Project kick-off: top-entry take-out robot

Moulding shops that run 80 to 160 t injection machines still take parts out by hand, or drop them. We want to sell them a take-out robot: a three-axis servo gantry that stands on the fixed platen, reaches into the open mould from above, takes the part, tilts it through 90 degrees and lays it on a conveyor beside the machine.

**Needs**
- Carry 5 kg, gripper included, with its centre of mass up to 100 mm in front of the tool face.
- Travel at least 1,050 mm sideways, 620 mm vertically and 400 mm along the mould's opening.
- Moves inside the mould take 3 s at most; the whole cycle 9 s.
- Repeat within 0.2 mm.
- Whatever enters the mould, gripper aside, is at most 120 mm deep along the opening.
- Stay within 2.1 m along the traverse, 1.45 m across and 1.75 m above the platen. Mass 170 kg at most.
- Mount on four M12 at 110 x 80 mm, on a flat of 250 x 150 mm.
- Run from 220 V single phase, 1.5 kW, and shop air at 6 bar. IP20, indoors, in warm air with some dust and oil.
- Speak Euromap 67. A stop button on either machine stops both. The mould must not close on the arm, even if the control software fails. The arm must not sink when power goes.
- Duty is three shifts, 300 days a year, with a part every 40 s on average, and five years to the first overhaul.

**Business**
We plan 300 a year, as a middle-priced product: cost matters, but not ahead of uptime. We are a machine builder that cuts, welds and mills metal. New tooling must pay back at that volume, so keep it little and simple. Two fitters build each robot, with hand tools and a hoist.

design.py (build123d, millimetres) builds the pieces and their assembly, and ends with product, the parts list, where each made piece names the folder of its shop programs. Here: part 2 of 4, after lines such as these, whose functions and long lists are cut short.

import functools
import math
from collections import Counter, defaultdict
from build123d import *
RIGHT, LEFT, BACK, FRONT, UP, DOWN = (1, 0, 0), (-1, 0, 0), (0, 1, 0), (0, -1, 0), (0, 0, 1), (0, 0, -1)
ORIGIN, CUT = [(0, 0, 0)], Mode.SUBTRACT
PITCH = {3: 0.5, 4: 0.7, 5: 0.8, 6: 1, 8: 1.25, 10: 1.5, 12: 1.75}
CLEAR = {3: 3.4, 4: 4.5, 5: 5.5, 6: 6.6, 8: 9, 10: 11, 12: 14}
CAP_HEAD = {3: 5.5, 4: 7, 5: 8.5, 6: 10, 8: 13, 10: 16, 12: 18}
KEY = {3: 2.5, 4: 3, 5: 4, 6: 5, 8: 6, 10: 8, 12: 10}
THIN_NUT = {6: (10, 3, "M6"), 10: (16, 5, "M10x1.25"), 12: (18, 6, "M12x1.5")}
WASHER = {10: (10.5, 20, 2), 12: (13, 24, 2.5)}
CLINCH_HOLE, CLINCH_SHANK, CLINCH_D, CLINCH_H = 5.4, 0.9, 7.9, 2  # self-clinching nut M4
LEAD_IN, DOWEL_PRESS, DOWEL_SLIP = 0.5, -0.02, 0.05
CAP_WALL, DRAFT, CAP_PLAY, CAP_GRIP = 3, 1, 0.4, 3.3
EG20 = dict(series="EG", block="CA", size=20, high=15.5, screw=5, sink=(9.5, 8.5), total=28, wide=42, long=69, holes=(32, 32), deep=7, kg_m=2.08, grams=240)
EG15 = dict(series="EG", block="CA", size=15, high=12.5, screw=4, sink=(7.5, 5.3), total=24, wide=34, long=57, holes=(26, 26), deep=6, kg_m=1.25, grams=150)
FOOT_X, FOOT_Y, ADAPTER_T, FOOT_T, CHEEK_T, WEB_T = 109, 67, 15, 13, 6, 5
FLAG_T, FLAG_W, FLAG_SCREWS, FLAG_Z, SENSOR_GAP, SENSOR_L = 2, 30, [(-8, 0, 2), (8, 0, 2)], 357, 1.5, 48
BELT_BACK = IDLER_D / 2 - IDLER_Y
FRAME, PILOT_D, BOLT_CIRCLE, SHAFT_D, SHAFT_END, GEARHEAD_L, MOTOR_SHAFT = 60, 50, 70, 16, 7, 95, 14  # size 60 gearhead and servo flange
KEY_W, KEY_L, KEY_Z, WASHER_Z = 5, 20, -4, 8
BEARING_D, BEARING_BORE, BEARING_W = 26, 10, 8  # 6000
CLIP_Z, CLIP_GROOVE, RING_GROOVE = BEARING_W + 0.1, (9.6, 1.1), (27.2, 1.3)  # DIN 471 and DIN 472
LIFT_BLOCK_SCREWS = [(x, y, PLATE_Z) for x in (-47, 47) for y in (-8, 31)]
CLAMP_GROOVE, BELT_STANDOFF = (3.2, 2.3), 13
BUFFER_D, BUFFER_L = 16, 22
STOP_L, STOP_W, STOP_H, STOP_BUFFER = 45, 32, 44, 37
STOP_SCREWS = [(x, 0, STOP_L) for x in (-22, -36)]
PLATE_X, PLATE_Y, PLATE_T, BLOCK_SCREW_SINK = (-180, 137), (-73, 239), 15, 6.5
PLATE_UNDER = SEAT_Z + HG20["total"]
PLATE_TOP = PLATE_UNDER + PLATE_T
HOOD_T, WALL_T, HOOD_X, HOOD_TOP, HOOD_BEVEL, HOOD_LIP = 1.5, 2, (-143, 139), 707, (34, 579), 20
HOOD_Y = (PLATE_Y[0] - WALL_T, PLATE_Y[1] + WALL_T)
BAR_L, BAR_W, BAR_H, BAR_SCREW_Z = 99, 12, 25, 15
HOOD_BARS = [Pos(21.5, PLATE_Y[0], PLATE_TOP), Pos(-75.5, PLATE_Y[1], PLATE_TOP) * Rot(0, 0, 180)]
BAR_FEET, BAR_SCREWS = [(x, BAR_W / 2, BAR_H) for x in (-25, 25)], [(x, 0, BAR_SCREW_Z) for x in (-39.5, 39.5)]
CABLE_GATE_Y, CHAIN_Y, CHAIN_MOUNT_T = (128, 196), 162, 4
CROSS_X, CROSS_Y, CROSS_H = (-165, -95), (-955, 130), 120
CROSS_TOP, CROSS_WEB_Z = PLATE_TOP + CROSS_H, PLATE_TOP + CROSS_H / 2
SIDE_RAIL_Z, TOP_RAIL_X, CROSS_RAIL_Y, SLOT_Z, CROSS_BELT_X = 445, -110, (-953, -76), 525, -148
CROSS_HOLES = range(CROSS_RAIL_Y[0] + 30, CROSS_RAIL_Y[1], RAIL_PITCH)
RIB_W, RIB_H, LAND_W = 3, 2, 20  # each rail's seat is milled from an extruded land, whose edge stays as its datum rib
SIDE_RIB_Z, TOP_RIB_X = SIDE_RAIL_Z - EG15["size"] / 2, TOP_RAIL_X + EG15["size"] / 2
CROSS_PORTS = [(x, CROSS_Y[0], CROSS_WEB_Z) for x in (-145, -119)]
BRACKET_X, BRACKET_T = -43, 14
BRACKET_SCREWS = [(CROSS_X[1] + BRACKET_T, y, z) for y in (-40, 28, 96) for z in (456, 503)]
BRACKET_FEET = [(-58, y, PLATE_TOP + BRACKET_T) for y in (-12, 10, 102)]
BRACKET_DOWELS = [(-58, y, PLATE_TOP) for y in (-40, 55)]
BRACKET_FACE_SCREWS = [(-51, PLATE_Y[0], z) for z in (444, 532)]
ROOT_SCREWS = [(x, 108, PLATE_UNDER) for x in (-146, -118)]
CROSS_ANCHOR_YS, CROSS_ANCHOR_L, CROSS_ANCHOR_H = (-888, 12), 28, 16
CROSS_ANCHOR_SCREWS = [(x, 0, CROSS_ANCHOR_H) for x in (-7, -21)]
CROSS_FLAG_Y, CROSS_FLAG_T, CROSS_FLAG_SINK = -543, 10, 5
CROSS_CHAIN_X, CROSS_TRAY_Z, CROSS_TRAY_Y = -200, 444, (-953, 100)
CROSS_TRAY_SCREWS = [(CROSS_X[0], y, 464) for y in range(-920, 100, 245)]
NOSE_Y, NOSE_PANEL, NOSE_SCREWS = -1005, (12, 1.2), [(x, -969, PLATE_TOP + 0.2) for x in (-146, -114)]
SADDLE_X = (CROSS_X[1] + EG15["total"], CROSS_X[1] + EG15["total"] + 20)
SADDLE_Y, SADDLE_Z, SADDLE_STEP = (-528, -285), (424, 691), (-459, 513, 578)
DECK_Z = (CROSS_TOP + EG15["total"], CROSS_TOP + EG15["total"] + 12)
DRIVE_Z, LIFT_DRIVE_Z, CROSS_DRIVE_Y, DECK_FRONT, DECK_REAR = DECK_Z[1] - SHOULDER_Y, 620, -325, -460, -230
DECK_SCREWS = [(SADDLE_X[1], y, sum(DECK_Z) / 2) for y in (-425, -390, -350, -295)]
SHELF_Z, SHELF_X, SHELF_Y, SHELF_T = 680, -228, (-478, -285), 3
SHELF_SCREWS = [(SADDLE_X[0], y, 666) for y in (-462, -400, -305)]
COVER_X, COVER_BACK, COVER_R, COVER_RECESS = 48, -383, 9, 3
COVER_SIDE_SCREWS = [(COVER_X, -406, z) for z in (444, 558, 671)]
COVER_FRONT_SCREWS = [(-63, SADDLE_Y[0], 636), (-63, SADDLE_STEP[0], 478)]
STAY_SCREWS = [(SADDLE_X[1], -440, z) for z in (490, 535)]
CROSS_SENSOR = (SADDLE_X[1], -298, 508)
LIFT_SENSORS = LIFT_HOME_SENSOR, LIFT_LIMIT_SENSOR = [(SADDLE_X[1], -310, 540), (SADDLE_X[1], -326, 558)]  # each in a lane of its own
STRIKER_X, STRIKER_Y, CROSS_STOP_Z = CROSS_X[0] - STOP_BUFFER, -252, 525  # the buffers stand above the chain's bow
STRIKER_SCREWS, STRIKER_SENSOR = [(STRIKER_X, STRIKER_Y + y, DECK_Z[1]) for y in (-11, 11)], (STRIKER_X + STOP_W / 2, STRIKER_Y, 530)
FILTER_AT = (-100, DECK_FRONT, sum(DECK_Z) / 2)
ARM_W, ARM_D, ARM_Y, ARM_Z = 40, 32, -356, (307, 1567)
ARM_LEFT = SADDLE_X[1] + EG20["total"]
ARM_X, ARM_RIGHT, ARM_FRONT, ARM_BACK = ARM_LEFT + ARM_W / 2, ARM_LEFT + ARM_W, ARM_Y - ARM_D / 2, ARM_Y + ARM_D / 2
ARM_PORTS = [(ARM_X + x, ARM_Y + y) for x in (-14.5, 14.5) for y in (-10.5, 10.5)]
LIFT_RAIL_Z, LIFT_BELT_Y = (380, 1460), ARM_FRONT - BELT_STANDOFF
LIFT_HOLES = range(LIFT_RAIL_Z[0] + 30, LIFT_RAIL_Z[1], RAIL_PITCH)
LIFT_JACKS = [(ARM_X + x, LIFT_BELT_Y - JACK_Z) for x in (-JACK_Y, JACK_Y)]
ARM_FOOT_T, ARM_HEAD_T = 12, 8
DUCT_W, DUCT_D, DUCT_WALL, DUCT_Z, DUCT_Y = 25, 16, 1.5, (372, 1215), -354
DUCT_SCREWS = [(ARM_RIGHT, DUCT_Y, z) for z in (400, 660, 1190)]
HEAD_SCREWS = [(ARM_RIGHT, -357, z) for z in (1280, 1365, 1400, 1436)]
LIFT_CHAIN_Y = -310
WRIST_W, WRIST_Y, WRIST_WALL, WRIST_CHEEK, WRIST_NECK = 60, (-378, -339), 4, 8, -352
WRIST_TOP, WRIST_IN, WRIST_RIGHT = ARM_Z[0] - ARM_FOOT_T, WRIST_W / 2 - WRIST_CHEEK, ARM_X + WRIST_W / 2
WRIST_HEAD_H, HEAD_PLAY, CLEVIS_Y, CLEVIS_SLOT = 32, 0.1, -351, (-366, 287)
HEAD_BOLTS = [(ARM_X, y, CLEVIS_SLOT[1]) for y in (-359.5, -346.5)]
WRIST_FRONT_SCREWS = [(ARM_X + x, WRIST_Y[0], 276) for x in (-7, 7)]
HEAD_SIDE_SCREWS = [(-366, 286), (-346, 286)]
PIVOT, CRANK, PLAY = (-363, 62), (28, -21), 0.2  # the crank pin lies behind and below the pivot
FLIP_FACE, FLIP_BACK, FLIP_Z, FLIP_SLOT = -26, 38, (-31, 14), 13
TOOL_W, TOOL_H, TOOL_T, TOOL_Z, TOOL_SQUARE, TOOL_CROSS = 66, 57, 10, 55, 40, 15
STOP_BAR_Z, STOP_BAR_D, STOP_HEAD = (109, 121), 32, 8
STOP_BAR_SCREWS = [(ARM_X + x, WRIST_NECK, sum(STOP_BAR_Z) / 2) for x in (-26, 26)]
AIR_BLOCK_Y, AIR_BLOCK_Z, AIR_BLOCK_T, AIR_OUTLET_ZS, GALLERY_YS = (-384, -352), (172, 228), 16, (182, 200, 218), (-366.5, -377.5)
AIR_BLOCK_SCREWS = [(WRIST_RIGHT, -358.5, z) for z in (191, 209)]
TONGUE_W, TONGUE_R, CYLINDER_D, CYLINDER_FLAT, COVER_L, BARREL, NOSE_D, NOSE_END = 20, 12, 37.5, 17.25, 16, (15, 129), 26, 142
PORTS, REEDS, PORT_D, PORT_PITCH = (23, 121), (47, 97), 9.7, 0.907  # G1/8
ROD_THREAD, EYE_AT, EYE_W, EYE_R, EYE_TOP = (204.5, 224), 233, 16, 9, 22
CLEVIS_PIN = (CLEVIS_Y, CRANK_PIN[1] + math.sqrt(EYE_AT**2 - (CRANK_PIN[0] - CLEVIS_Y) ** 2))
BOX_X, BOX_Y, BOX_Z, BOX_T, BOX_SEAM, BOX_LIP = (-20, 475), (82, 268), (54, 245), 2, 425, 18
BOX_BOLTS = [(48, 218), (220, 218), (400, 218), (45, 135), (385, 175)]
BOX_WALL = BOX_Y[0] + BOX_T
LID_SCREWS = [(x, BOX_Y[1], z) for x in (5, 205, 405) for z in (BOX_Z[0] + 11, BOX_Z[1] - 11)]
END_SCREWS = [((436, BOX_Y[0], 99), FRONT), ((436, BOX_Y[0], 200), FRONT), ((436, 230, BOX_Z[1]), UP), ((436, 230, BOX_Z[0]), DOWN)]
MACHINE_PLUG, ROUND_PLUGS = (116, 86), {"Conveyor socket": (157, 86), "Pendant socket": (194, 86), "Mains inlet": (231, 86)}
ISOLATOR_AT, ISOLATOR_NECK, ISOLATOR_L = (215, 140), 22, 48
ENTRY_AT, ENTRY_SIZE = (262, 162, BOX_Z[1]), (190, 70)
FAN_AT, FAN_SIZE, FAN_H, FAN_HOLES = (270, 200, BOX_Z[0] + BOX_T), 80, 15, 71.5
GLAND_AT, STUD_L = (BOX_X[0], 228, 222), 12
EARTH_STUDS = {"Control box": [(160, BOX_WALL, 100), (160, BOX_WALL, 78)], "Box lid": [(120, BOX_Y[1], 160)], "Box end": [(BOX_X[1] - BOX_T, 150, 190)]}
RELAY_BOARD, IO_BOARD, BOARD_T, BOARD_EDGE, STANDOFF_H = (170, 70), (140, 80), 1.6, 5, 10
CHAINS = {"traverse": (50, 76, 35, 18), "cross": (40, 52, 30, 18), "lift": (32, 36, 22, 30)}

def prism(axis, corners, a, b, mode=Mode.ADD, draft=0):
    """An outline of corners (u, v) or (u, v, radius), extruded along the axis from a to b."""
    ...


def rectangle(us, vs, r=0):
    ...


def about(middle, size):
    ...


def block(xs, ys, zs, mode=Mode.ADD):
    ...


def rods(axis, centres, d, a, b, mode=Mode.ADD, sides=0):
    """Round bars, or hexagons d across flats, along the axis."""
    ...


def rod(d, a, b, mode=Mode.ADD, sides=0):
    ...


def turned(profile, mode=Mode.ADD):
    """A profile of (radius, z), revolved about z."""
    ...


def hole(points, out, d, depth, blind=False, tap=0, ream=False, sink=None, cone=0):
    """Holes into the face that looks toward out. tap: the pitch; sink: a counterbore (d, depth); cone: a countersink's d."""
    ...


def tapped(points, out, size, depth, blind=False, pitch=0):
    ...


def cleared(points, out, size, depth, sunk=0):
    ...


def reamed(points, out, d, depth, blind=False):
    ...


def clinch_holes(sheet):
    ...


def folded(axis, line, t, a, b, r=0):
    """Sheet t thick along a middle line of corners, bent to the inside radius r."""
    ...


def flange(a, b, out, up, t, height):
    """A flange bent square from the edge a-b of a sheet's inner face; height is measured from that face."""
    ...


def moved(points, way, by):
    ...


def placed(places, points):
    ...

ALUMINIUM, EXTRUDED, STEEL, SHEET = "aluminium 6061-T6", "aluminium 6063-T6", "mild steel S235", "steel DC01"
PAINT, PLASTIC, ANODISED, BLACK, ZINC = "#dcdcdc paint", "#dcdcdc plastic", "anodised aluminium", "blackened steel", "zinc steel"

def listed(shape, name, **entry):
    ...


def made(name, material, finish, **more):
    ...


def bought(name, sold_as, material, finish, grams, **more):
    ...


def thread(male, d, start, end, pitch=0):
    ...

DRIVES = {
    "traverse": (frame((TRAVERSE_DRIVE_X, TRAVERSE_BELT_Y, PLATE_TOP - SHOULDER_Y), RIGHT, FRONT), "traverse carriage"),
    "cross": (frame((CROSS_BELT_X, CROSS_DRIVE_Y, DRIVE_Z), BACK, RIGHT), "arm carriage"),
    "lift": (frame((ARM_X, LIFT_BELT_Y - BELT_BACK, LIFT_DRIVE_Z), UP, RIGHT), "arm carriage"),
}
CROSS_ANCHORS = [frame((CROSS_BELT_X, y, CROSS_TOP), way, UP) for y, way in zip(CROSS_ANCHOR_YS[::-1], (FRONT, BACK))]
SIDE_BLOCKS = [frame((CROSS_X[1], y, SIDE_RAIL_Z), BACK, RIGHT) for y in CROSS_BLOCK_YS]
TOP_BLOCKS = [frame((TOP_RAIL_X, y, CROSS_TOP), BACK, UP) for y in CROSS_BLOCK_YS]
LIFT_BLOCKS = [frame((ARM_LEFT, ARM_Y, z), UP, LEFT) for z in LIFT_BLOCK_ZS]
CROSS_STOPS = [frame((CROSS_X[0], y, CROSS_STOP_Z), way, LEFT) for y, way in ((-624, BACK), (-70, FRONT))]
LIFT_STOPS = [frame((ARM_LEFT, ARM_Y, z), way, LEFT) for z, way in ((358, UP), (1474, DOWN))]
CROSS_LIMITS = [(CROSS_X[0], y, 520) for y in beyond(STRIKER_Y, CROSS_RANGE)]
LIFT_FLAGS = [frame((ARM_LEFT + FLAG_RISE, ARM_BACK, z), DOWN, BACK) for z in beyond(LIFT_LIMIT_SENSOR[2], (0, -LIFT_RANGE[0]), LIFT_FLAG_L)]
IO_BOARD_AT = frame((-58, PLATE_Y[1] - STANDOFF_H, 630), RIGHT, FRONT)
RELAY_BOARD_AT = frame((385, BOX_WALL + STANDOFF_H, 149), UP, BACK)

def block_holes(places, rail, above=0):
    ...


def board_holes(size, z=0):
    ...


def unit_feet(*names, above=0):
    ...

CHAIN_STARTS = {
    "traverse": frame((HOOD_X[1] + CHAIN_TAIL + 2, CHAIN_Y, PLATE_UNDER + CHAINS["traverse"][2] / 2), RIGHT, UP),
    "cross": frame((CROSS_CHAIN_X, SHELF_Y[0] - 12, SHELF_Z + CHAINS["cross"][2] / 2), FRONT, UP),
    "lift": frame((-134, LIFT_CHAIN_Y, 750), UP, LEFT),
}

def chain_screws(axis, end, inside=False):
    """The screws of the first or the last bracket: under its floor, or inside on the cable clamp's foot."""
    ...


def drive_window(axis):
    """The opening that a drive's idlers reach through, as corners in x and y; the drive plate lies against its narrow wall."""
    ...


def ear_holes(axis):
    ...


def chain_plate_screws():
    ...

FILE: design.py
@made("Chain plate", STEEL, PAINT)
def make_chain_plate():
    (a, b), start = CABLE_GATE_Y, CHAIN_STARTS["traverse"].position.X
    with BuildPart() as p:
        prism("z", [(84, a - 22, 4), (PLATE_X[1], a - 22, 4), (PLATE_X[1], a, 3), (start - 14, a, 4), (start - 14, b, 4), (PLATE_X[1], b, 3), (PLATE_X[1], b + 22, 4), (84, b + 22, 4)], PLATE_UNDER - CHAIN_MOUNT_T, PLATE_UNDER)
        cleared(chain_plate_screws(), UP, 5, CHAIN_MOUNT_T)
        tapped(chain_screws("traverse", False), UP, 4, CHAIN_MOUNT_T)
    return p.part


@made("Beam bracket", ALUMINIUM, ANODISED)
def make_beam_bracket():
    back = CROSS_X[1] + BRACKET_T
    with BuildPart() as p:
        block((CROSS_X[1], BRACKET_X), (PLATE_Y[0], CROSS_Y[1]), (PLATE_TOP, CROSS_TOP))  # milled, not cast, at this number a year
        prism("x", rectangle((PLATE_Y[0] + 16, CROSS_Y[1] - 10), (PLATE_TOP + BRACKET_T, CROSS_TOP + 20), 9), back, BRACKET_X, CUT)
        cleared(BRACKET_SCREWS, RIGHT, 8, BRACKET_T)
        cleared(moved(BRACKET_FEET, DOWN, BRACKET_T), DOWN, 8, BRACKET_T)
        reamed(BRACKET_DOWELS, DOWN, 6 + DOWEL_SLIP, BRACKET_T)
        tapped(BRACKET_FACE_SCREWS, FRONT, 4, 9, True)
    return p.part


@made("Hood bar", ALUMINIUM, ANODISED)
def make_hood_bar():
    with BuildPart() as p:
        block(about(0, BAR_L), (0, BAR_W), (0, BAR_H))
        cleared(BAR_FEET, UP, 5, BAR_H)
        tapped(BAR_SCREWS, FRONT, 4, BAR_W)
    return p.part


# The hood's slope, on the inner face of its shell: where it starts and ends, the way along it and the way out of it
SLOPE = (Vector(HOOD_BEVEL[0], 0, HOOD_TOP) - Vector(0.7, 0, HOOD_T), Vector(HOOD_X[1], 0, HOOD_BEVEL[1]) - Vector(HOOD_T, 0, 0.5))
SLOPE_WAY = (SLOPE[1] - SLOPE[0]).normalized()
SLOPE_OUT = Vector(-SLOPE_WAY.Z, 0, SLOPE_WAY.X)
HOOD_INSIDE = (HOOD_X[0] + HOOD_T, HOOD_X[1] - HOOD_T, HOOD_TOP - HOOD_T)
CLEAT_SCREWS, HOOD_SCREW_YS = [(-130, HOOD_Y[0], z) for z in (590, 630, 692)], (PLATE_Y[0] + 12, PLATE_Y[1] - 12)
HOOD_LEFT_SCREWS = [(HOOD_X[0], HOOD_SCREW_YS[1], z) for z in (450, 680)] + [(HOOD_X[0], HOOD_SCREW_YS[0], z) for z in (610, 680)]


def hood_screws(y):
    """Two on the slope and two on the right wall, on the inner face of the shell."""
    slope = [tuple(at + Vector(0, y, 0)) for at in (SLOPE[0] + SLOPE_WAY * 22, SLOPE[1] - SLOPE_WAY * 26)]
    return slope, [(HOOD_INSIDE[1], y, z) for z in (441, 536)]


def hood_wall(y, inward, foot):
    """An end wall with lips under the slope and the right wall; y is its inner face."""
    left, right, top = HOOD_INSIDE
    a, b = (q - SLOPE_OUT * 2 * WALL_T + Vector(0, y, 0) for q in (SLOPE[0] + SLOPE_WAY * 10, SLOPE[1] - SLOPE_WAY * 10))
    edge, high = right - 2 * WALL_T, HOOD_BEVEL[1] - 10
    prism("y", [(edge, PLATE_TOP + 1), (edge, high), (b.X, b.Z), (a.X, a.Z), (HOOD_BEVEL[0] - 2, top - 0.3), (left + 0.3, top - 0.3, 3), *foot], y, y - inward[1] * WALL_T)
    flange(a, b, SLOPE_OUT, inward, WALL_T, HOOD_LIP)
    flange((edge, y, PLATE_TOP + 1), (edge, y, high), RIGHT, inward, WALL_T, HOOD_LIP)


@made("Hood front", SHEET, PAINT)
def make_hood_front():
    gate = CROSS_TOP + BELT_STANDOFF + 3
    with BuildPart() as p:
        hood_wall(PLATE_Y[0], BACK, [(HOOD_INSIDE[0] + 0.3, gate), (CROSS_X[1] + 1, gate, 2), (CROSS_X[1] + 1, PLATE_TOP + 1)])
        cleared(moved(BRACKET_FACE_SCREWS + placed(HOOD_BARS[:1], BAR_SCREWS), FRONT, WALL_T) + CLEAT_SCREWS, FRONT, 4, WALL_T)
        clinch_holes("Hood front")
    return p.part


@made("Hood back", SHEET, PAINT)
def make_hood_back():
    edge = HOOD_INSIDE[0] + 2 * WALL_T
    with BuildPart() as p:
        hood_wall(PLATE_Y[1], FRONT, [(HOOD_INSIDE[0] + 0.3, HOOD_TOP - 10), (edge, HOOD_TOP - 10), (edge, PLATE_TOP + 1)])
        flange((edge, PLATE_Y[1], PLATE_TOP + 1), (edge, PLATE_Y[1], HOOD_TOP - 14), LEFT, FRONT, WALL_T, HOOD_LIP)
        clinch_holes("Hood back")
        cleared(moved(placed(HOOD_BARS[1:], BAR_SCREWS), BACK, WALL_T), BACK, 4, WALL_T)
        hole(placed([IO_BOARD_AT], board_holes(IO_BOARD, -STANDOFF_H)), FRONT, 4.2, WALL_T)
    return p.part


@made("Hood", SHEET, PAINT)
def make_hood():
    half, (left, right, _), foot = HOOD_T / 2, HOOD_INSIDE, PLATE_TOP + 1
    a, b = (q + SLOPE_OUT * half for q in SLOPE)
    knee, eave = a + SLOPE_WAY * ((HOOD_TOP - half - a.Z) / SLOPE_WAY.Z), b + SLOPE_WAY * ((right + half - b.X) / SLOPE_WAY.X)
    with BuildPart() as p:
        folded("y", [(left - half, foot), (left - half, HOOD_TOP - half), (knee.X, knee.Z), (eave.X, eave.Z), (right + half, foot)], HOOD_T, *HOOD_Y, 2)
        prism("x", [(HOOD_Y[0], foot), (HOOD_Y[0], CROSS_TOP + 24), (CROSS_Y[1] + 4, CROSS_TOP + 24, 5), (CROSS_Y[1] + 4, 484, 5), (212, 484, 5), (212, foot)], HOOD_X[0], left, CUT)
        prism("x", rectangle(CABLE_GATE_Y, (PLATE_UNDER, PLATE_UNDER + CHAINS["traverse"][2] + 3), 4), right, HOOD_X[1], CUT)
        for y in HOOD_SCREW_YS:
            slope, side = hood_screws(y)
            cleared(moved(slope, SLOPE_OUT, HOOD_T), tuple(SLOPE_OUT), 4, HOOD_T)
            cleared(moved(side, RIGHT, HOOD_T), RIGHT, 4, HOOD_T)
        cleared(HOOD_LEFT_SCREWS, LEFT, 4, HOOD_T)
    return p.part


@made("Hood cleat", SHEET, ZINC)
def make_hood_cleat():
    x, y = HOOD_INSIDE[0] + WALL_T / 2, PLATE_Y[0] + WALL_T / 2
    with BuildPart() as p:
        folded("z", [(x, y + 20), (x, y), (x + 20, y)], WALL_T, CLEAT_SCREWS[0][2] - 9, CLEAT_SCREWS[-1][2] + 9)
        clinch_holes("Hood cleat")
    return p.part


# ---------------------------------------------------------------- crosswise beam


def cross_section(y0, y1):
    (left, face), wall = CROSS_X, 8
    prism("y", rectangle(CROSS_X, (PLATE_TOP, CROSS_TOP), 2), y0, y1)
    for z in ((PLATE_TOP + wall, CROSS_WEB_Z - 2.5), (CROSS_WEB_Z + 2.5, CROSS_TOP - wall)):  # voids
        prism("y", rectangle((left + 6, face - 9), z, 3), y0, y1, CUT)
    rods("y", [(x, z) for x, _, z in CROSS_PORTS], 12, y0, y1)
    rods("y", [(x, z) for x, _, z in CROSS_PORTS], 5 - PITCH[5], y0, y1, CUT)
    block((face - 2, face), (y0, y1), about(SLOT_Z, 5.6), CUT)  # slot for DIN 562 M5 square nuts
    block((face - 6, face - 2), (y0, y1), about(SLOT_Z, 8.4), CUT)
    for z in (466, 516):
        prism("y", [(face, z - 1.2), (face - 1.2, z), (face, z + 1.2)], y0, y1, CUT)


@made("Cross beam", EXTRUDED, "#b4b4b4 anodised aluminium")
def make_cross_beam():
    with BuildPart() as p:
        cross_section(*CROSS_Y)
        block((CROSS_X[1], CROSS_X[1] + RIB_H), (CROSS_Y[0], CROSS_RAIL_Y[1]), (SIDE_RIB_Z - RIB_W, SIDE_RIB_Z))
        block((TOP_RIB_X, TOP_RIB_X + RIB_W), (CROSS_Y[0], CROSS_RAIL_Y[1]), (CROSS_TOP, CROSS_TOP + RIB_H))
        tapped([(CROSS_X[1], y, SIDE_RAIL_Z) for y in CROSS_HOLES], RIGHT, 4, 9)
        tapped(moved(BRACKET_SCREWS, LEFT, BRACKET_T), RIGHT, 8, 9)
        tapped([(TOP_RAIL_X, y, CROSS_TOP) for y in CROSS_HOLES], UP, 4, 8)
        tapped(moved(placed(CROSS_ANCHORS, CROSS_ANCHOR_SCREWS), DOWN, CROSS_ANCHOR_H), UP, 5, 8)
        tapped(moved(ROOT_SCREWS, UP, PLATE_T), DOWN, 8, 8)
        tapped(CROSS_TRAY_SCREWS + CROSS_LIMITS + moved(placed(CROSS_STOPS, STOP_SCREWS), RIGHT, STOP_L), LEFT, 5, 6)
        tapped(CROSS_PORTS, FRONT, 5, 12)
    return p.part


@made("Cross flag", STEEL, ZINC)
def make_cross_flag():
    with BuildPart() as p:
        block(about(0, FLAG_W), (-25, 7), (0, CROSS_FLAG_T))
        cleared([(0, 0, CROSS_FLAG_T)], UP, 5, CROSS_FLAG_T, CROSS_FLAG_SINK)
    return p.part


@made("Cross tray", SHEET, PAINT)
def make_cross_tray():
    inner, outer, floor = CROSS_X[0] - BOX_T / 2, 2 * CROSS_CHAIN_X - CROSS_X[0] + 3, CROSS_TRAY_Z - BOX_T / 2
    with BuildPart() as p:
        folded("y", [(inner, 473), (inner, floor), (outer, floor), (outer, 456)], BOX_T, *CROSS_TRAY_Y)
        cleared(moved(CROSS_TRAY_SCREWS, LEFT, BOX_T), LEFT, 5, BOX_T)
        clinch_holes("Cross tray")
    return p.part


@made("Nose stay", SHEET, ZINC)
def make_nose_stay():
    y, z = CROSS_Y[0] - BOX_T / 2, PLATE_TOP + CAP_WALL + CAP_PLAY + BOX_T / 2
    with BuildPart() as p:
        folded("x", [(y, CROSS_WEB_Z + 12), (y, z), (NOSE_SCREWS[0][1] - 7, z)], BOX_T, CROSS_X[0] + 10, CROSS_X[1] - 10)
        cleared(moved(CROSS_PORTS, FRONT, BOX_T), FRONT, 5, BOX_T)
        clinch_holes("Nose stay")
    return p.part


def nose_dome(inset, proud):
    """The cap's outline, that far inset, between sides that stand proud of the beam and lean in toward the nose."""
    rim, low, high, brow = CROSS_Y[0], PLATE_TOP + inset, CROSS_TOP - inset, NOSE_Y + 24 + inset / 2
    left, right, slope = CROSS_X[0] - proud, CROSS_X[1] + proud, math.tan(math.radians(DRAFT))
    with BuildPart(mode=Mode.PRIVATE) as p:
        with BuildSketch(Plane.YZ.offset(left)):
            with BuildLine():
                ends = (brow, low + slope * (rim - brow)), (brow, high - slope * (rim - brow))
                Polyline(ends[0], (rim, low), (rim, high), ends[1])
                ThreePointArc(ends[1], (NOSE_Y + inset, CROSS_WEB_Z), ends[0])
            make_face()
            fillet(vertices().group_by(Axis.X)[0], max(12 - inset, 6))
        extrude(amount=right - left, dir=RIGHT)
        lean = slope * (rim - NOSE_Y)
        prism("z", [(left, rim), (right, rim), (right - lean, NOSE_Y - 0.1), (left + lean, NOSE_Y - 0.1)], low, high, Mode.INTERSECT)
    return p.part


def nose_cap_skin(wall=0):
    """The cap as a solid, that far inside its outer face; each side has a raised panel."""
    with BuildPart(mode=Mode.PRIVATE) as p:
        add(nose_dome(wall, 1 - wall))
        fillet([e for f in p.faces() if abs(f.normal_at().X) > 0.99 for e in f.edges() if e.center().Y < CROSS_Y[0] - 1], 5 - wall)
        add(nose_dome(NOSE_PANEL[0] + wall, 1 + NOSE_PANEL[1] - wall))
    return p.part


@made("Nose cap", "ABS", PLASTIC)
def make_nose_cap():
    with BuildPart() as p:
        add(nose_cap_skin())
        add(nose_cap_skin(CAP_WALL), mode=CUT)
        cleared(NOSE_SCREWS, DOWN, 4, CAP_GRIP)
    return p.part


# ---------------------------------------------------------------- arm carriage


def saddle_outline(grow, back, r):
    """The front of the arm carriage seen along x, grown outward."""
    (front, _), (low, high), (step, knee, chin) = SADDLE_Y, SADDLE_Z, SADDLE_STEP
    slant = grow * math.tan(math.radians(22))
    return [(back, low - grow), (back, high + grow), (front - grow, high + grow, r + grow), (front - grow, chin - slant, r + grow), (step - grow, knee - slant, 18 - grow), (step - grow, low - grow, r + grow)]


@made("Saddle", ALUMINIUM, ANODISED, threads=[thread(False, 8, q, (SADDLE_X[0], *q[1:]), 1) for q in (CROSS_SENSOR, *LIFT_SENSORS)])
def make_saddle():
    back, face = SADDLE_X
    with BuildPart() as p:
        prism("x", saddle_outline(0, SADDLE_Y[1], COVER_R), *SADDLE_X)
        prism("x", rectangle(about(LIFT_BELT_Y - BELT_BACK, FRAME + 4), about(LIFT_DRIVE_Z, FRAME + 4), 7), *SADDLE_X, CUT)
        cleared(block_holes(SIDE_BLOCKS, EG15, face - back), RIGHT, 4, face - back, 5)
        cleared(block_holes(LIFT_BLOCKS, EG20, face - back), LEFT, 5, face - back, 6)
        cleared(DECK_SCREWS, RIGHT, 6, face - back, 7)
        tapped([(face, y, z) for _, y, z in placed([DRIVES["lift"][0]], LIFT_BLOCK_SCREWS)], RIGHT, 6, 15, True)
        tapped(STAY_SCREWS, RIGHT, 5, 12, True)
        tapped([CROSS_SENSOR, *LIFT_SENSORS], RIGHT, 8, face - back, pitch=1)
        tapped(SHELF_SCREWS, LEFT, 5, 10, True)
        tapped(COVER_FRONT_SCREWS, FRONT, 4, 10, True)
    return p.part


@made("Saddle deck", ALUMINIUM, ANODISED)
def make_saddle_deck():
    edge, t, rear = SADDLE_X[0], DECK_Z[1] - DECK_Z[0], DECK_REAR
    with BuildPart() as p:
        prism("z", [(edge, DECK_FRONT), (edge, rear - 14, 3), (edge - 14, rear, 3), (-220, rear, 5), (-220, -292, 5), (-184, -328, 10), (-184, -412, 8), (-136, DECK_FRONT, 8)], *DECK_Z)
        prism("z", drive_window("cross"), *DECK_Z, CUT)
        cleared(block_holes(TOP_BLOCKS, EG15, t), UP, 4, t, 5)
        tapped(ear_holes("cross"), UP, 6, t)
        cleared(STRIKER_SCREWS, UP, 6, t)
        tapped([(edge, y, z) for _, y, z in DECK_SCREWS], RIGHT, 6, 14, True)
        tapped([FILTER_AT], FRONT, 6, 10, True)
    return p.part


@made("Striker", ALUMINIUM, ANODISED, threads=[thread(False, 8, STRIKER_SENSOR, (STRIKER_X - STOP_W / 2, *STRIKER_SENSOR[1:]), 1)])
def make_striker():
    with BuildPart() as p:
        block(about(STRIKER_X, STOP_W), about(STRIKER_Y, STOP_H), (CROSS_STOP_Z - 10, DECK_Z[0]))  # meets the crosswise buffers
        tapped([(x, y, DECK_Z[0]) for x, y, _ in STRIKER_SCREWS], UP, 6, 15, True)
        tapped([STRIKER_SENSOR], RIGHT, 8, STOP_W, pitch=1)
    return p.part


SHELF_GATE = (-142, -402)  # where the vacuum line passes to its filter


def chain_post_screws(above=0):
    return [(CHAIN_STARTS["lift"].position.X - 32, LIFT_CHAIN_Y + y, SHELF_Z + above) for y in (-10, 10)]


@made("Chain shelf", SHEET, PAINT)
def make_chain_shelf():
    x, z = SADDLE_X[0] - SHELF_T / 2, SHELF_Z - SHELF_T / 2
    with BuildPart() as p:
        folded("y", [(x, 660), (x, z), (SHELF_X, z)], SHELF_T, *SHELF_Y)
        prism("z", rectangle(about(SHELF_GATE[0], 30), about(SHELF_GATE[1], 26), 8), z - SHELF_T, SHELF_Z, CUT)
        cleared(moved(SHELF_SCREWS, LEFT, SHELF_T), LEFT, 5, SHELF_T)
        clinch_holes("Chain shelf")
    return p.part


@made("Chain post", STEEL, PAINT)
def make_chain_post():
    start, t = CHAIN_STARTS["lift"].position, CHAIN_MOUNT_T
    x, z = start.X - CHAINS["lift"][2] / 2 - t / 2, SHELF_Z + t / 2
    with BuildPart() as p:
        folded("y", [(x, start.Z - 17), (x, z), (x - 28, z)], t, *about(LIFT_CHAIN_Y, CHAINS["lift"][1]))
        cleared(chain_post_screws(t), UP, 4, t)
        tapped(chain_screws("lift", False), RIGHT, 4, t)
    return p.part


STAY_X = COVER_X - COVER_RECESS - CAP_WALL


@made("Cover stay", SHEET, ZINC)
def make_cover_stay():
    foot, top, web = SADDLE_X[1] + BOX_T / 2, STAY_X - BOX_T / 2, -426
    with BuildPart() as p:
        folded("z", [(foot, -450), (foot, web), (top, web), (top, -396)], BOX_T, 474, 548)
        prism("x", rectangle((web + 7, -396), (434, 681), 3), STAY_X - BOX_T, STAY_X)
        cleared(moved(STAY_SCREWS, RIGHT, BOX_T), RIGHT, 5, BOX_T)
        clinch_holes("Cover stay")
    return p.part


COVER_RIM = SADDLE_X[0] - 1


def cover_skin(wall=0):
    """The cover as a solid, that far inside its outer face; the sunken side panel leaves three lands for the screws."""
    w, back = wall, COVER_BACK + 5
    panel = [(back, 457 - w), (-422 + w, 457 - w, 8 - w), (-422 + w, 436 - w, 6 + w), (-446 - w, 436 - w, 8 + w), (-446 - w, 518 - w / 2, 20 - w), (-514 - w, 583 - w / 2, 10 + w), (-514 - w, 678 + w, 10 + w),
             (-478 + w, 678 + w, 4 + w), (-478 + w, 661 + w, 6 - w), (back, 658 + w), (back, 573 - w), (-424 + w, 573 - w, 10 - w), (-424 + w, 543 + w, 10 - w), (back, 543 + w)]
    with BuildPart(mode=Mode.PRIVATE) as p:
        prism("x", saddle_outline(CAP_WALL + CAP_PLAY - wall, COVER_BACK + wall, COVER_R), COVER_RIM, COVER_X - wall, draft=DRAFT)
        fillet([e for e in p.faces().sort_by(Axis.X)[-1].edges() if e.center().Y < COVER_BACK - 4], COVER_R - wall)
        prism("x", panel, COVER_X - COVER_RECESS - wall, COVER_X, CUT)
    return p.part


@made("Carriage cover", "ABS", PLASTIC)
def make_carriage_cover():
    gate = LIFT_BELT_Y - 8
    with BuildPart() as p:
        add(cover_skin())
        add(cover_skin(CAP_WALL), mode=CUT)
        rods("x", [q[1:] for q in COVER_SIDE_SCREWS], 9, STAY_X, COVER_X)
        prism("z", [(COVER_RIM, COVER_BACK), (COVER_RIM, gate - 6), (ARM_RIGHT + 8, gate, 4), (ARM_RIGHT + 8, COVER_BACK)], SADDLE_Z[0] - 5, SADDLE_Z[1] + 5, CUT)  # the belt's way
        hole([(COVER_X - COVER_RECESS, -408, z) for z in (485, 607)], RIGHT, 5, CAP_WALL)
        cleared(COVER_SIDE_SCREWS, RIGHT, 4, COVER_X - STAY_X)
        cleared(moved(COVER_FRONT_SCREWS, FRONT, CAP_GRIP), FRONT, 4, CAP_GRIP)
    return p.part


# ---------------------------------------------------------------- arm


def arm_section(z0, z1):
    prism("z", rectangle((ARM_LEFT, ARM_RIGHT), (ARM_FRONT, ARM_BACK), 1.5), z0, z1)
    x0, x1, a, b = ARM_LEFT + 7, ARM_RIGHT - 4, ARM_LEFT + 10, ARM_RIGHT - 10
    half = [(x0, 6, 1), (a, 6, 2), (a, 12, 2), (b, 12, 2), (b, 6, 2), (x1, 6, 2)]  # void
    prism("z", [(x, ARM_Y + y, r) for x, y, r in half] + [(x, ARM_Y - y, r) for x, y, r in half[::-1]], z0, z1, CUT)
    rods("z", ARM_PORTS, 5 - PITCH[5], z0, z1, CUT)


@made("Arm", EXTRUDED, ANODISED)
def make_arm():
    with BuildPart() as p:
        arm_section(*ARM_Z)
        tapped([(ARM_LEFT, ARM_Y, z) for z in LIFT_HOLES] + moved(placed(LIFT_STOPS, STOP_SCREWS), RIGHT, STOP_L), LEFT, 5, 7)
        tapped(HEAD_SCREWS, RIGHT, 4, 4)
        tapped(DUCT_SCREWS, RIGHT, 3, 4)
        tapped(moved(placed(LIFT_FLAGS, FLAG_SCREWS), FRONT, FLAG_T), BACK, 4, 4)
        tapped([(x, y, ARM_Z[0]) for x, y in ARM_PORTS], DOWN, 5, 16)
        tapped([(x, y, ARM_Z[1]) for x, y in ARM_PORTS], UP, 5, 16)
    return p.part


@made("Arm head", ALUMINIUM, ANODISED)
def make_arm_head():
    top = ARM_Z[1] + ARM_HEAD_T
    with BuildPart() as p:
        prism("z", rectangle((ARM_LEFT, ARM_RIGHT), (LIFT_BELT_Y, ARM_BACK), 3), ARM_Z[1], top)
        cleared([(x, y, top) for x, y in ARM_PORTS + LIFT_JACKS], UP, 5, ARM_HEAD_T)
    return p.part


@made("Arm foot", ALUMINIUM, ANODISED)
def make_arm_foot():
    with BuildPart() as p:
        prism("z", rectangle(about(ARM_X, WRIST_W), (LIFT_BELT_Y, WRIST_Y[1] + 1), 3), WRIST_TOP, ARM_Z[0])
        cleared([(x, y, WRIST_TOP) for x, y in ARM_PORTS + LIFT_JACKS], DOWN, 5, ARM_FOOT_T, 5.5)
        tapped([(x, y, WRIST_TOP) for x, y, _ in HEAD_BOLTS], DOWN, 5, ARM_FOOT_T)
    return p.part


@made("Tube duct", EXTRUDED, ANODISED)
def make_tube_duct():
    with BuildPart() as p:
        prism("z", rectangle((ARM_RIGHT, ARM_RIGHT + DUCT_D), about(DUCT_Y, DUCT_W)), *DUCT_Z)
        prism("z", rectangle((ARM_RIGHT + DUCT_WALL, ARM_RIGHT + DUCT_D - DUCT_WALL), about(DUCT_Y, DUCT_W - 2 * DUCT_WALL)), *DUCT_Z, CUT)
        hole(moved(DUCT_SCREWS, RIGHT, DUCT_D), RIGHT, 6.5, DUCT_WALL)
        cleared(moved(DUCT_SCREWS, RIGHT, DUCT_WALL), RIGHT, 3, DUCT_WALL)
    return p.part


@made("Head bracket", SHEET, PAINT)
def make_head_bracket():
    top, rear, outer = 1444, LIFT_CHAIN_Y + 22, ARM_RIGHT + BOX_T
    with BuildPart() as p:
        prism("x", [(-366, 1270, 3), (-349, 1270, 3), (-349, 1342, 5), (-322, 1342, 5), (-322, 1268, 3), (-312, 1268, 3), (rear, 1332), (rear, top), (-366, top, 3)], ARM_RIGHT, outer)
        flange((ARM_RIGHT, rear, 1338), (ARM_RIGHT, rear, top), BACK, LEFT, BOX_T, 24)
        for z in (1428, 1388, 1370):  # slots for cable ties
            prism("x", rectangle(about(LIFT_CHAIN_Y + 2, 26), about(z, 5), 2.4), ARM_RIGHT, outer, CUT)
        cleared(moved(HEAD_SCREWS, RIGHT, BOX_T), RIGHT, 4, BOX_T)
        clinch_holes("Head bracket")
    return p.part


# ---------------------------------------------------------------- wrist

WRIST_INNER, WRIST_BAY = about(ARM_X, 2 * WRIST_IN), (WRIST_Y[0] + WRIST_WALL, WRIST_Y[1])
WRIST_SIDES = ((WRIST_RIGHT, RIGHT), (ARM_X - WRIST_W / 2, LEFT))
STOP_BOLT_AT, SILL_Z = (ARM_X + 16, PIVOT[0] - CRANK[1], STOP_BAR_Z[1]), PIVOT[1] + FLIP_Z[1] + 4
PIVOT_SET_SCREWS = [(x, WRIST_NECK, PIVOT[1]) for x, _, _ in STOP_BAR_SCREWS]
TOOL_SCREWS = [(ARM_X, PIVOT[0] + FLIP_FACE - TOOL_T, TOOL_Z + z) for z in (-TOOL_CROSS, TOOL_CROSS)]
TOOL_DOWELS, TOOL_DOWEL_IN = [(ARM_X + x, PIVOT[0] + FLIP_FACE, TOOL_Z) for x in (-TOOL_CROSS, TOOL_CROSS)], 7

@made("Wrist body", ALUMINIUM, ANODISED)
def make_wrist_body():
    front, back = WRIST_Y
    with BuildPart() as p:
        prism("x", [(front, WRIST_TOP), (back, WRIST_TOP), (back, 177, 5), (WRIST_NECK, 164, 8), (WRIST_NECK, PIVOT[1] - 11, 10), (front, PIVOT[1] - 11, 10)], *about(ARM_X, WRIST_W))
        block(WRIST_INNER, WRIST_BAY, (0, WRIST_TOP), CUT)
        prism("y", rectangle(WRIST_INNER, (0, SILL_Z), 3.5), front, back, CUT)
        for x, out in WRIST_SIDES:
            cleared([(x, y, z) for y, z in HEAD_SIDE_SCREWS], out, 5, WRIST_CHEEK)
        reamed([(WRIST_RIGHT, *PIVOT)], RIGHT, 10, WRIST_W)
        hole([(WRIST_RIGHT, CLEVIS_Y + 2, round(CLEVIS_PIN[1] - PORTS[0], 1))], RIGHT, 15, WRIST_CHEEK)  # the upper flow valve swings in it
        tapped(AIR_BLOCK_SCREWS, RIGHT, 4, WRIST_CHEEK)
        tapped(unit_feet("Tool socket"), LEFT, 4, WRIST_CHEEK)
        cleared(WRIST_FRONT_SCREWS, FRONT, 5, WRIST_WALL)
        tapped(STOP_BAR_SCREWS, BACK, 4, 12, True)
        tapped(PIVOT_SET_SCREWS, BACK, 4, 6.5)
    return p.part


@made("Wrist head", ALUMINIUM, ANODISED)
def make_wrist_head():
    (left, right), (front, back), (slot_front, roof) = about(ARM_X, 2 * WRIST_IN - HEAD_PLAY), WRIST_BAY, CLEVIS_SLOT
    with BuildPart() as p:
        block((left, right), WRIST_BAY, (WRIST_TOP - WRIST_HEAD_H, WRIST_TOP))
        chamfer(p.edges().filter_by(Axis.Z).group_by(Axis.Y)[0], 2 * LEAD_IN)
        prism("z", rectangle(about(ARM_X, TONGUE_W + 2 * PLAY), (slot_front, back + 10), 4.2), 0, roof, CUT)
        hole(HEAD_BOLTS, DOWN, CLEAR[5], WRIST_TOP - roof, cone=11.2)
        reamed([(right, *CLEVIS_PIN)], RIGHT, 10, right - left)
        tapped(moved(WRIST_FRONT_SCREWS, BACK, WRIST_WALL), FRONT, 5, 11)
        for x, (_, out) in zip((right, left), WRIST_SIDES):
            tapped([(x, y, z) for y, z in HEAD_SIDE_SCREWS], out, 5, 9.5, True)
    return p.part


@made("Rod eye", ALUMINIUM, ANODISED)
def make_rod_eye():
    with BuildPart() as p:
        prism("x", [(-EYE_R, EYE_TOP), (EYE_R, EYE_TOP), (EYE_R, -EYE_R, 6), (-EYE_R, -EYE_R, 6)], *about(0, EYE_W))
        tapped([(0, 0, EYE_TOP)], UP, 10, 15, True, 1.25)
        reamed([(EYE_W / 2, 0, 0)], RIGHT, 8, EYE_W)
        tapped([(0, EYE_R, 0)], BACK, 4, EYE_R - 3.4)
    return p.part


@made("Flip block", ALUMINIUM, ANODISED)
def make_flip_block():
    half, pivot, (low, high) = WRIST_IN - PLAY, (ARM_X, *PIVOT), FLIP_Z
    with BuildPart() as p:
        prism("x", [(FLIP_FACE, low), (FLIP_FACE, high), (-4, high, 6), (FLIP_BACK, -12, 4), (FLIP_BACK, low, 4)], -half, half)
        block(about(0, EYE_W + 2 * PLAY), (FLIP_SLOT, FLIP_BACK), FLIP_Z, CUT)
        reamed([(half, 0, 0)], RIGHT, 12, 2 * half)
        reamed([(half, *CRANK)], RIGHT, 10, 2 * half)
        tapped(moved(moved(TOOL_SCREWS, BACK, TOOL_T), pivot, -1), FRONT, 6, 11, True)
        reamed(moved(TOOL_DOWELS, pivot, -1), FRONT, 5 + DOWEL_PRESS, TOOL_DOWEL_IN + LEAD_IN, True)
    return p.part


@made("Tool plate", ALUMINIUM, ANODISED)
def make_tool_plate():
    w, h, s = TOOL_W / 2, TOOL_H / 2, TOOL_SQUARE / 2
    half = [(w, -h, 2), (w, 9 - h, 3), (w - 7, -8, 8), (w - 7, 8, 8), (w, h - 9, 3), (w, h, 2)]
    with BuildPart() as p:
        prism("z", half + [(-x, y, r) for x, y, r in half[::-1]], -TOOL_T, 0)
        tapped([(x, y, 0) for x in (-s, s) for y in (-s, s)], UP, 6, TOOL_T)  # tool face: four M6 on a 40 square, and a 6 H7 centre
        reamed([(x, 0, 0) for x in (-TOOL_CROSS, TOOL_CROSS)], UP, 5 + DOWEL_SLIP, TOOL_T)  # its dowels fill half of these; the tool's clocking pin takes the rest
        reamed(ORIGIN, UP, 6, TOOL_T)
        cleared([(0, y, 0) for y in (-TOOL_CROSS, TOOL_CROSS)], UP, 6, TOOL_T, 6.2)
    return p.part


@made("Stop bar", ALUMINIUM, ANODISED)
def make_stop_bar():
    (x0, x1), rear, gap = about(ARM_X, WRIST_W), WRIST_NECK + STOP_BAR_D, EYE_W / 2 + 2.5
    with BuildPart() as p:
        prism("z", [(x0, WRIST_NECK), (ARM_X - gap, WRIST_NECK), (ARM_X - gap, rear - 6, 3.5), (ARM_X + gap, rear - 6, 3.5), (ARM_X + gap, WRIST_NECK), (x1, WRIST_NECK), (x1, rear, 2), (x0, rear, 2)], *STOP_BAR_Z)
        cleared(moved(STOP_BAR_SCREWS, BACK, STOP_BAR_D), BACK, 4, STOP_BAR_D)
        tapped([STOP_BOLT_AT], UP, 6, STOP_BAR_Z[1] - STOP_BAR_Z[0])
    return p.part


AIR_INLETS = VACUUM_INLET, GRIPPER_INLET = [(WRIST_RIGHT + AIR_BLOCK_T / 2, y, AIR_BLOCK_Z[1]) for y in GALLERY_YS]
AIR_OUTLETS = [(VACUUM_INLET[0], AIR_BLOCK_Y[0], z) for z in AIR_OUTLET_ZS]


@made("Vacuum block", ALUMINIUM, ANODISED)
def make_vacuum_block():
    """The lower two outlets give vacuum, the top one the gripper's air"""
    core = 5 - PITCH[5]
    with BuildPart() as p:
        block((WRIST_RIGHT, WRIST_RIGHT + AIR_BLOCK_T), AIR_BLOCK_Y, AIR_BLOCK_Z)
        for inlet, z in zip(AIR_INLETS, AIR_OUTLET_ZS[::2]):
            hole([inlet], UP, core, AIR_BLOCK_Z[1] - z + 3, True)
        hole(AIR_OUTLETS[:2], FRONT, core, GALLERY_YS[0] - AIR_BLOCK_Y[0], True)
        hole(AIR_OUTLETS[2:], FRONT, core, GALLERY_YS[1] - AIR_BLOCK_Y[0] + 3.5, True)
        tapped(AIR_INLETS, UP, 5, 6)
        tapped(AIR_OUTLETS, FRONT, 5, 6)
        cleared(moved(AIR_BLOCK_SCREWS, RIGHT, AIR_BLOCK_T), RIGHT, 4, AIR_BLOCK_T)
    return p.part


# ---------------------------------------------------------------- control box

BOX_UNITS = ("Power supply", "Circuit breaker", "Contactor", "Safety relay", "Mains filter", "Servo drive", "Motion controller")
ENTRY_SCREWS = [(ENTRY_AT[0] + x * (ENTRY_SIZE[0] / 2 + 7), ENTRY_AT[1] + y * 25, ENTRY_AT[2]) for x in (-1, 1) for y in (-1, 1)]
BOX_SPAN = (BOX_X[0] + 2 * BOX_T, BOX_SEAM + 20)
FAN_SCREWS = [(FAN_AT[0] + x * FAN_HOLES / 2, FAN_AT[1] + y * FAN_HOLES / 2, FAN_AT[2]) for x in (-1, 1) for y in (-1, 1)]
PLUG_SCREWS = [(BOX_X[1], MACHINE_PLUG[0] + y, MACHINE_PLUG[1] + z) for y, z in ((-11, -20), (11, 20))]


@made("Control box", SHEET, PAINT)
def make_control_box():
    t, (low, high), rear = BOX_T, BOX_Z, BOX_Y[1] - BOX_T / 2
    with BuildPart() as p:
        folded("x", [(BOX_Y[0] + t / 2, low), (BOX_Y[0] + t / 2, high - t / 2), (rear, high - t / 2), (rear, high - BOX_LIP)], t, BOX_X[0], BOX_SPAN[1])
        prism("z", rectangle(about(ENTRY_AT[0], ENTRY_SIZE[0]), about(ENTRY_AT[1], ENTRY_SIZE[1]), 5), high - t, high, CUT)
        cleared([(x, BOX_WALL, z) for x, z in BOX_BOLTS], BACK, 6, t)
        hole(placed([RELAY_BOARD_AT], board_holes(RELAY_BOARD, -STANDOFF_H)), BACK, 4.2, t)
        hole(EARTH_STUDS["Control box"], BACK, 5, t)
        clinch_holes("Control box")
    return p.part


@made("Box floor", SHEET, PAINT)
def make_box_floor():
    t, low, rear = BOX_T, BOX_Z[0], BOX_Y[1] - BOX_T / 2
    with BuildPart() as p:
        folded("x", [(rear, low + BOX_LIP), (rear, low + t / 2), (BOX_WALL, low + t / 2)], t, *BOX_SPAN)
        flange((BOX_SPAN[0], BOX_WALL, low + t), (BOX_SPAN[0], BOX_Y[1] - 3 * t, low + t), LEFT, UP, t, BOX_Z[1] - low - 4 * t)
        for y in range(-24, 25, 8):  # the fan's inlet
            prism("z", rectangle(about(FAN_AT[0], 60), about(FAN_AT[1] + y, 5), 2.4), low, low + t, CUT)
        for z in range(80, 230, 18):  # outlets
            prism("x", rectangle((104, 150), about(z, 5), 2.4), BOX_X[0], BOX_SPAN[0], CUT)
        cleared(FAN_SCREWS, UP, 4, t)
        hole([GLAND_AT], LEFT, 12.5, t)
        clinch_holes("Box floor")
    return p.part


@made("Box end", SHEET, PAINT)
def make_box_end():
    t, x = BOX_T, BOX_X[1] - BOX_T
    ys, zs = (BOX_Y[0] + t, BOX_Y[1] - t), (BOX_Z[0] + t, BOX_Z[1] - t)
    with BuildPart() as p:
        block((x, BOX_X[1]), ys, zs)
        for y, out in zip(ys, (FRONT, BACK)):
            flange((x, y, zs[0] + 0.5), (x, y, zs[1] - 0.5), out, LEFT, t, x - BOX_SEAM)
        for z, out in zip(zs, (DOWN, UP)):
            flange((x, ys[0] + 0.5, z), (x, ys[1] - 0.5, z), out, LEFT, t, x - BOX_SEAM)
        for at, out in END_SCREWS:
            cleared(moved([at], out, t), out, 4, t)
        hole([(BOX_X[1], y, z) for y, z in ROUND_PLUGS.values()], RIGHT, 20.5, t)
        hole([(BOX_X[1], *ISOLATOR_AT)], RIGHT, ISOLATOR_NECK + 0.5, t)
        prism("x", rectangle(about(MACHINE_PLUG[0], 22), about(MACHINE_PLUG[1], 26), 2), x, BOX_X[1], CUT)
        hole(EARTH_STUDS["Box end"], LEFT, 5, t)
        clinch_holes("Box end")
    return p.part


@made("Box lid", SHEET, PAINT)
def make_box_lid():
    with BuildPart() as p:
        prism("y", rectangle((BOX_X[0], BOX_SEAM - 0.5), BOX_Z, 3), BOX_Y[1], BOX_Y[1] + BOX_T)
        for z in range(182, 219, 12):  # outlets behind the servo drives
            prism("y", rectangle((180, 340), about(z, 5), 2.4), BOX_Y[1], BOX_Y[1] + BOX_T, CUT)
        cleared(moved(LID_SCREWS, BACK, BOX_T), BACK, 4, BOX_T)
        hole(EARTH_STUDS["Box lid"], FRONT, 5, BOX_T)
    return p.part


def bare_board(size):
    with BuildPart() as p:
        prism("z", rectangle(about(0, size[0]), about(0, size[1])), 0, BOARD_T)
        rods("z", [q[:2] for q in board_holes(size)], 3.2, 0, BOARD_T, CUT)
    return p.part


@made("Relay board", "FR4", "green")
def make_relay_board():
    return bare_board(RELAY_BOARD)  # Euromap 67 interface


@made("Valve board", "FR4", "green")
def make_valve_board():
    return bare_board(IO_BOARD)  # valve outputs and sensor inputs


# Every thread in thin sheet is a clinch nut: the sheet's thickness, and the points on the screws' side with the way that side faces
CLINCH_SEATS = {
    "Traverse tray": (BOX_T, [(chain_screws("traverse", True), UP)]),
    "Cross tray": (BOX_T, [(chain_screws("cross", True), UP)]),
    "Chain shelf": (SHELF_T, [(chain_screws("cross", False) + chain_post_screws() + unit_feet("Sensor box"), UP)]),
    "Head bracket": (BOX_T, [(chain_screws("lift", True), LEFT)]),
    "Hood front": (WALL_T, list(zip(hood_screws(HOOD_SCREW_YS[0]), (tuple(SLOPE_OUT), RIGHT)))),
    "Hood back": (WALL_T, list(zip(hood_screws(HOOD_SCREW_YS[1]), (tuple(SLOPE_OUT), RIGHT))) + [(moved(HOOD_LEFT_SCREWS[:2], RIGHT, HOOD_T), LEFT)]),
    "Hood cleat": (WALL_T, [(moved(CLEAT_SCREWS, BACK, WALL_T), FRONT), (moved(HOOD_LEFT_SCREWS[2:], RIGHT, HOOD_T), LEFT)]),
    "Cover stay": (BOX_T, [([(STAY_X, y, z) for _, y, z in COVER_SIDE_SCREWS], RIGHT)]),
    "Nose stay": (BOX_T, [([(x, y, PLATE_TOP + CAP_WALL + CAP_PLAY) for x, y, _ in NOSE_SCREWS], DOWN)]),
    "Control box": (BOX_T, [(unit_feet(*BOX_UNITS) + LID_SCREWS[1::2], BACK), (ENTRY_SCREWS, UP), *[([at], out) for at, out in END_SCREWS[:-1]]]),
    "Box floor": (BOX_T, [(unit_feet("Filter regulator"), LEFT), (LID_SCREWS[::2], BACK), (unit_feet("Braking resistor"), UP), ([END_SCREWS[-1][0]], DOWN)]),
    "Box end": (BOX_T, [(PLUG_SCREWS, RIGHT)]),
}


# ---------------------------------------------------------------- standard parts

LOCKED = ", locking patch"  # polyamide patch to DIN 267-28, on button, flat and set screws, and on those for the pedestal, pulleys, belt tension, cross flags and tool plate


@functools.cache
def cap_screw(d, length, lock=""):
    with BuildPart() as p:
        r = CAP_HEAD[d] / 2
        turned([(0, -length), (d / 2, -length), (d / 2, 0), (r, 0), (r, 0.9 * d), (r - 0.1 * d, d), (0, d)])
        rod(KEY[d], d / 2, d, CUT, 6)
    return listed(p.part, f"Cap screw M{d}x{length}{lock}", bought=f"ISO4762 M{d}x{length}", finish=BLACK)


@functools.cache
def button_screw(d, length):
    with BuildPart() as p:
        turned([(0, -length), (d / 2, -length), (d / 2, 0), (0.95 * d, 0), (0.95 * d, 0.1 * d), (0.75 * d, 0.36 * d), (0.4 * d, 0.55 * d), (0, 0.55 * d)])
        rod(KEY[d] * 0.8, 0.2 * d, d, CUT, 6)
    return listed(p.part, f"Button screw M{d}x{length}{LOCKED}", bought=f"ISO7380 M{d}x{length}", finish=BLACK)


@functools.cache
def flat_screw(d, length):
    with BuildPart() as p:
        turned([(0, -length), (d / 2, -length), (d / 2, -0.62 * d), (1.12 * d, 0), (0, 0)])
        rod(KEY[d] * 0.75, -0.4 * d, 0, CUT, 6)
    return listed(p.part, f"Flat screw M{d}x{length}{LOCKED}", bought=f"ISO10642 M{d}x{length}", finish=BLACK)


@functools.cache
def set_screw(d, length):
    with BuildPart() as p:
        turned([(0, -length), (d / 2 - LEAD_IN, -length), (d / 2, LEAD_IN - length), (d / 2, 0), (0, 0)])
        rod(d / 2, -d / 2, 0, CUT, 6)
    return listed(p.part, f"Set screw M{d}x{length}{LOCKED}", bought=f"ISO4026 M{d}x{length}", finish=BLACK)


@functools.cache
def nut(d):
    flats, high, size = THIN_NUT[d]
    return listed(ring(flats, d, 0, high, 6), f"Nut M{d}", bought=f"ISO4035 {size}")


@functools.cache
def washer(d):
    bore, outside, t = WASHER[d]
    return listed(ring(outside, bore, 0, t), f"Washer M{d}", bought=f"ISO7089 M{d}")


@functools.cache
def make_clinch_nut():
    with BuildPart() as p:
        rod(CLINCH_D, 0, CLINCH_H)
        rod(CLINCH_HOLE, -CLINCH_SHANK, 0)
        rod(4, -CLINCH_SHANK, CLINCH_H, CUT)
    return listed(p.part, "Clinch nut", bought="CLINCH M4")


@functools.cache
def make_earth_stud():
    with BuildPart() as p:
        rod(5, 0, STUD_L)
    return listed(p.part, "Earth stud", bought=f"STUD M5x{STUD_L}")


@functools.cache
def make_earth_nut():
    return listed(ring(8, 5, 0, 4.7, 6), "Earth nut", bought="ISO4032 M5")


def pin(d, length, lead_in=LEAD_IN):
    with BuildPart() as p:
        rod(d, 0, length)
        chamfer(p.edges().filter_by(GeomType.CIRCLE), lead_in)
    return p.part


@functools.cache
def dowel(name, d, length):
    return listed(pin(d, length, d / 10), name, bought=f"ISO2338 {d}x{length}")


@bought("Pivot pin", "hardened and ground hinge pin 10 g6 x 60", "steel", "steel", 37)
def make_pivot_pin():
    return pin(10, WRIST_W)


@bought("Crank pin", "hardened and ground hinge pin 8 g6 x 40", "steel", "steel", 16)
def make_crank_pin():
    return pin(8, 40)


@bought("Clevis pin", "hardened and ground pin 10 x 43, sold with the cylinder", "steel", "steel", 26)
def make_clevis_pin():
    return pin(10, 2 * WRIST_IN - 1)


@bought("Stop bolt", "stop bolt M6 x 20 with a polyurethane head", "steel", ZINC, 7, threads=[thread(True, 6, (0, 0, 0), (0, 0, -20))])
def make_stop_bolt():
    with BuildPart() as p:
        turned([(0, -20), (3, -20), (3, 0), (4.5, 0), (4.5, STOP_HEAD - 1), (3.5, STOP_HEAD), (0, STOP_HEAD)])
        rod(10, 0, STOP_HEAD / 2, sides=6)
        rod(3, -20, -17, CUT, 6)
    return p.part


def ring(outside, bore, a, b, sides=0):
    with BuildPart() as p:
        rod(outside, a, b, sides=sides)
        rod(bore, a, b, CUT)
    return p.part


@functools.cache
def make_inner_ring():
    return listed(ring(15.1, BEARING_BORE, 0, BEARING_W), "Bearing inner ring", bought="BEARING 6000")


@functools.cache
def make_outer_ring():
    return listed(ring(BEARING_D, 15.3, 0, BEARING_W), "Bearing outer ring", bought="BEARING 6000")


@bought("Circlip", "external circlip DIN 471 10 x 1", "spring steel", BLACK, 0.4, flexible=True)
def make_circlip():
    with BuildPart() as p:
        add(ring(CLIP_GROOVE[0] + 3.6, CLIP_GROOVE[0], 0, 1))
        block((0, BEARING_BORE), about(0, 2), (0, 1), CUT)
    return p.part


@bought("Retaining ring", "internal circlip DIN 472 26 x 1.2", "spring steel", BLACK, 2, flexible=True)
def make_retaining_ring():
    with BuildPart() as p:
        add(ring(RING_GROOVE[0], 22, 0, 1.2))
        block((0, RING_GROOVE[0]), about(0, 5), (0, 1.2), CUT)
    return p.part


@functools.cache
def make_sensor_nut():
    return listed(ring(13, 8, 0, 4, 6), "Sensor nut", bought="ISO4035 M8x1")


@functools.cache
def make_standoff():
    return listed(ring(4.2, 3, 0, STANDOFF_H + BOX_T), "Standoff", bought=f"STANDOFF M3x{STANDOFF_H + BOX_T}")


@bought("Square nut", "square nut DIN 562 M5", "steel", ZINC, 1, threads=[thread(False, 5, (0, 0, 0), (0, 0, -2.7))])
def make_square_nut():
    with BuildPart() as p:
        block((-4, 4), (-4, 4), (-2.7, 0))
        rod(5, -2.7, 0, CUT)
    return p.part


@bought("Box spacer", "steel spacer 18 x 6.4 x 15", "steel", ZINC, 26)
def make_box_spacer():
    return ring(18, 6.4, 0, BOX_Y[0] - FOOT_Y)


@bought("Key", "parallel key DIN 6885 A 5x5x20", "steel", "steel", 4)
def make_key():
    with BuildPart() as p:
        prism("x", rectangle(about(0, KEY_W), about(KEY_Z, KEY_L), 2.45), SHAFT_D / 2 - 3, SHAFT_D / 2 + 2)
    return p.part


@bought("Pivot bush", "wrapped bronze bush 10 x 12 x 15", "bronze", "bronze", 4)
def make_pivot_bush():
    return ring(12.04, 10.05, 0, 15)


@bought("Crank bush", "wrapped bronze bush 8 x 10 x 12", "bronze", "bronze", 3)
def make_crank_bush():
    return ring(10.04, 8.05, 0, 12)


@bought("Buffer", "polyurethane buffer 16 x 22 with M6 stud", "rubber", "#c8c8c0 plastic", 9, threads=[thread(True, 6, (0, 0, 0), (0, 0, -8))])
def make_buffer():
    with BuildPart() as p:
        turned([(0, -8), (3, -8), (3, 0), (BUFFER_D / 2, 0), (BUFFER_D / 2, BUFFER_L - 2), (BUFFER_D / 2 - 2, BUFFER_L), (0, BUFFER_L)])
    return p.part


# ---------------------------------------------------------------- guides and belts


def rail_section(rail, grow=0):
    w, h = rail["size"] / 2 + grow, rail["high"] + grow
    half = [(w, 0), (w, 0.35 * h), (w - 2, 0.5 * h), (w - 2, 0.62 * h), (w, 0.76 * h), (w, h - 1), (w - 1, h)]
    return half + [(-y, z) for y, z in half[::-1]]


def guide_name(rail):
    return "profile rail {series}R{size} with {series}H{size}{block} ball blocks".format(**rail)


def rail_piece(name, rail, span, holes):
    """Along x from its first end, standing on z = 0."""
    with BuildPart() as p:
        prism("x", rail_section(rail), 0, span[1] - span[0])
        hole([(x - span[0], 0, rail["high"]) for x in holes], UP, CLEAR[rail["screw"]], rail["high"], sink=rail["sink"])
    return listed(p.part, name, bought=guide_name(rail), material="steel", finish="#77797c steel", grams=round(rail["kg_m"] * (span[1] - span[0])))
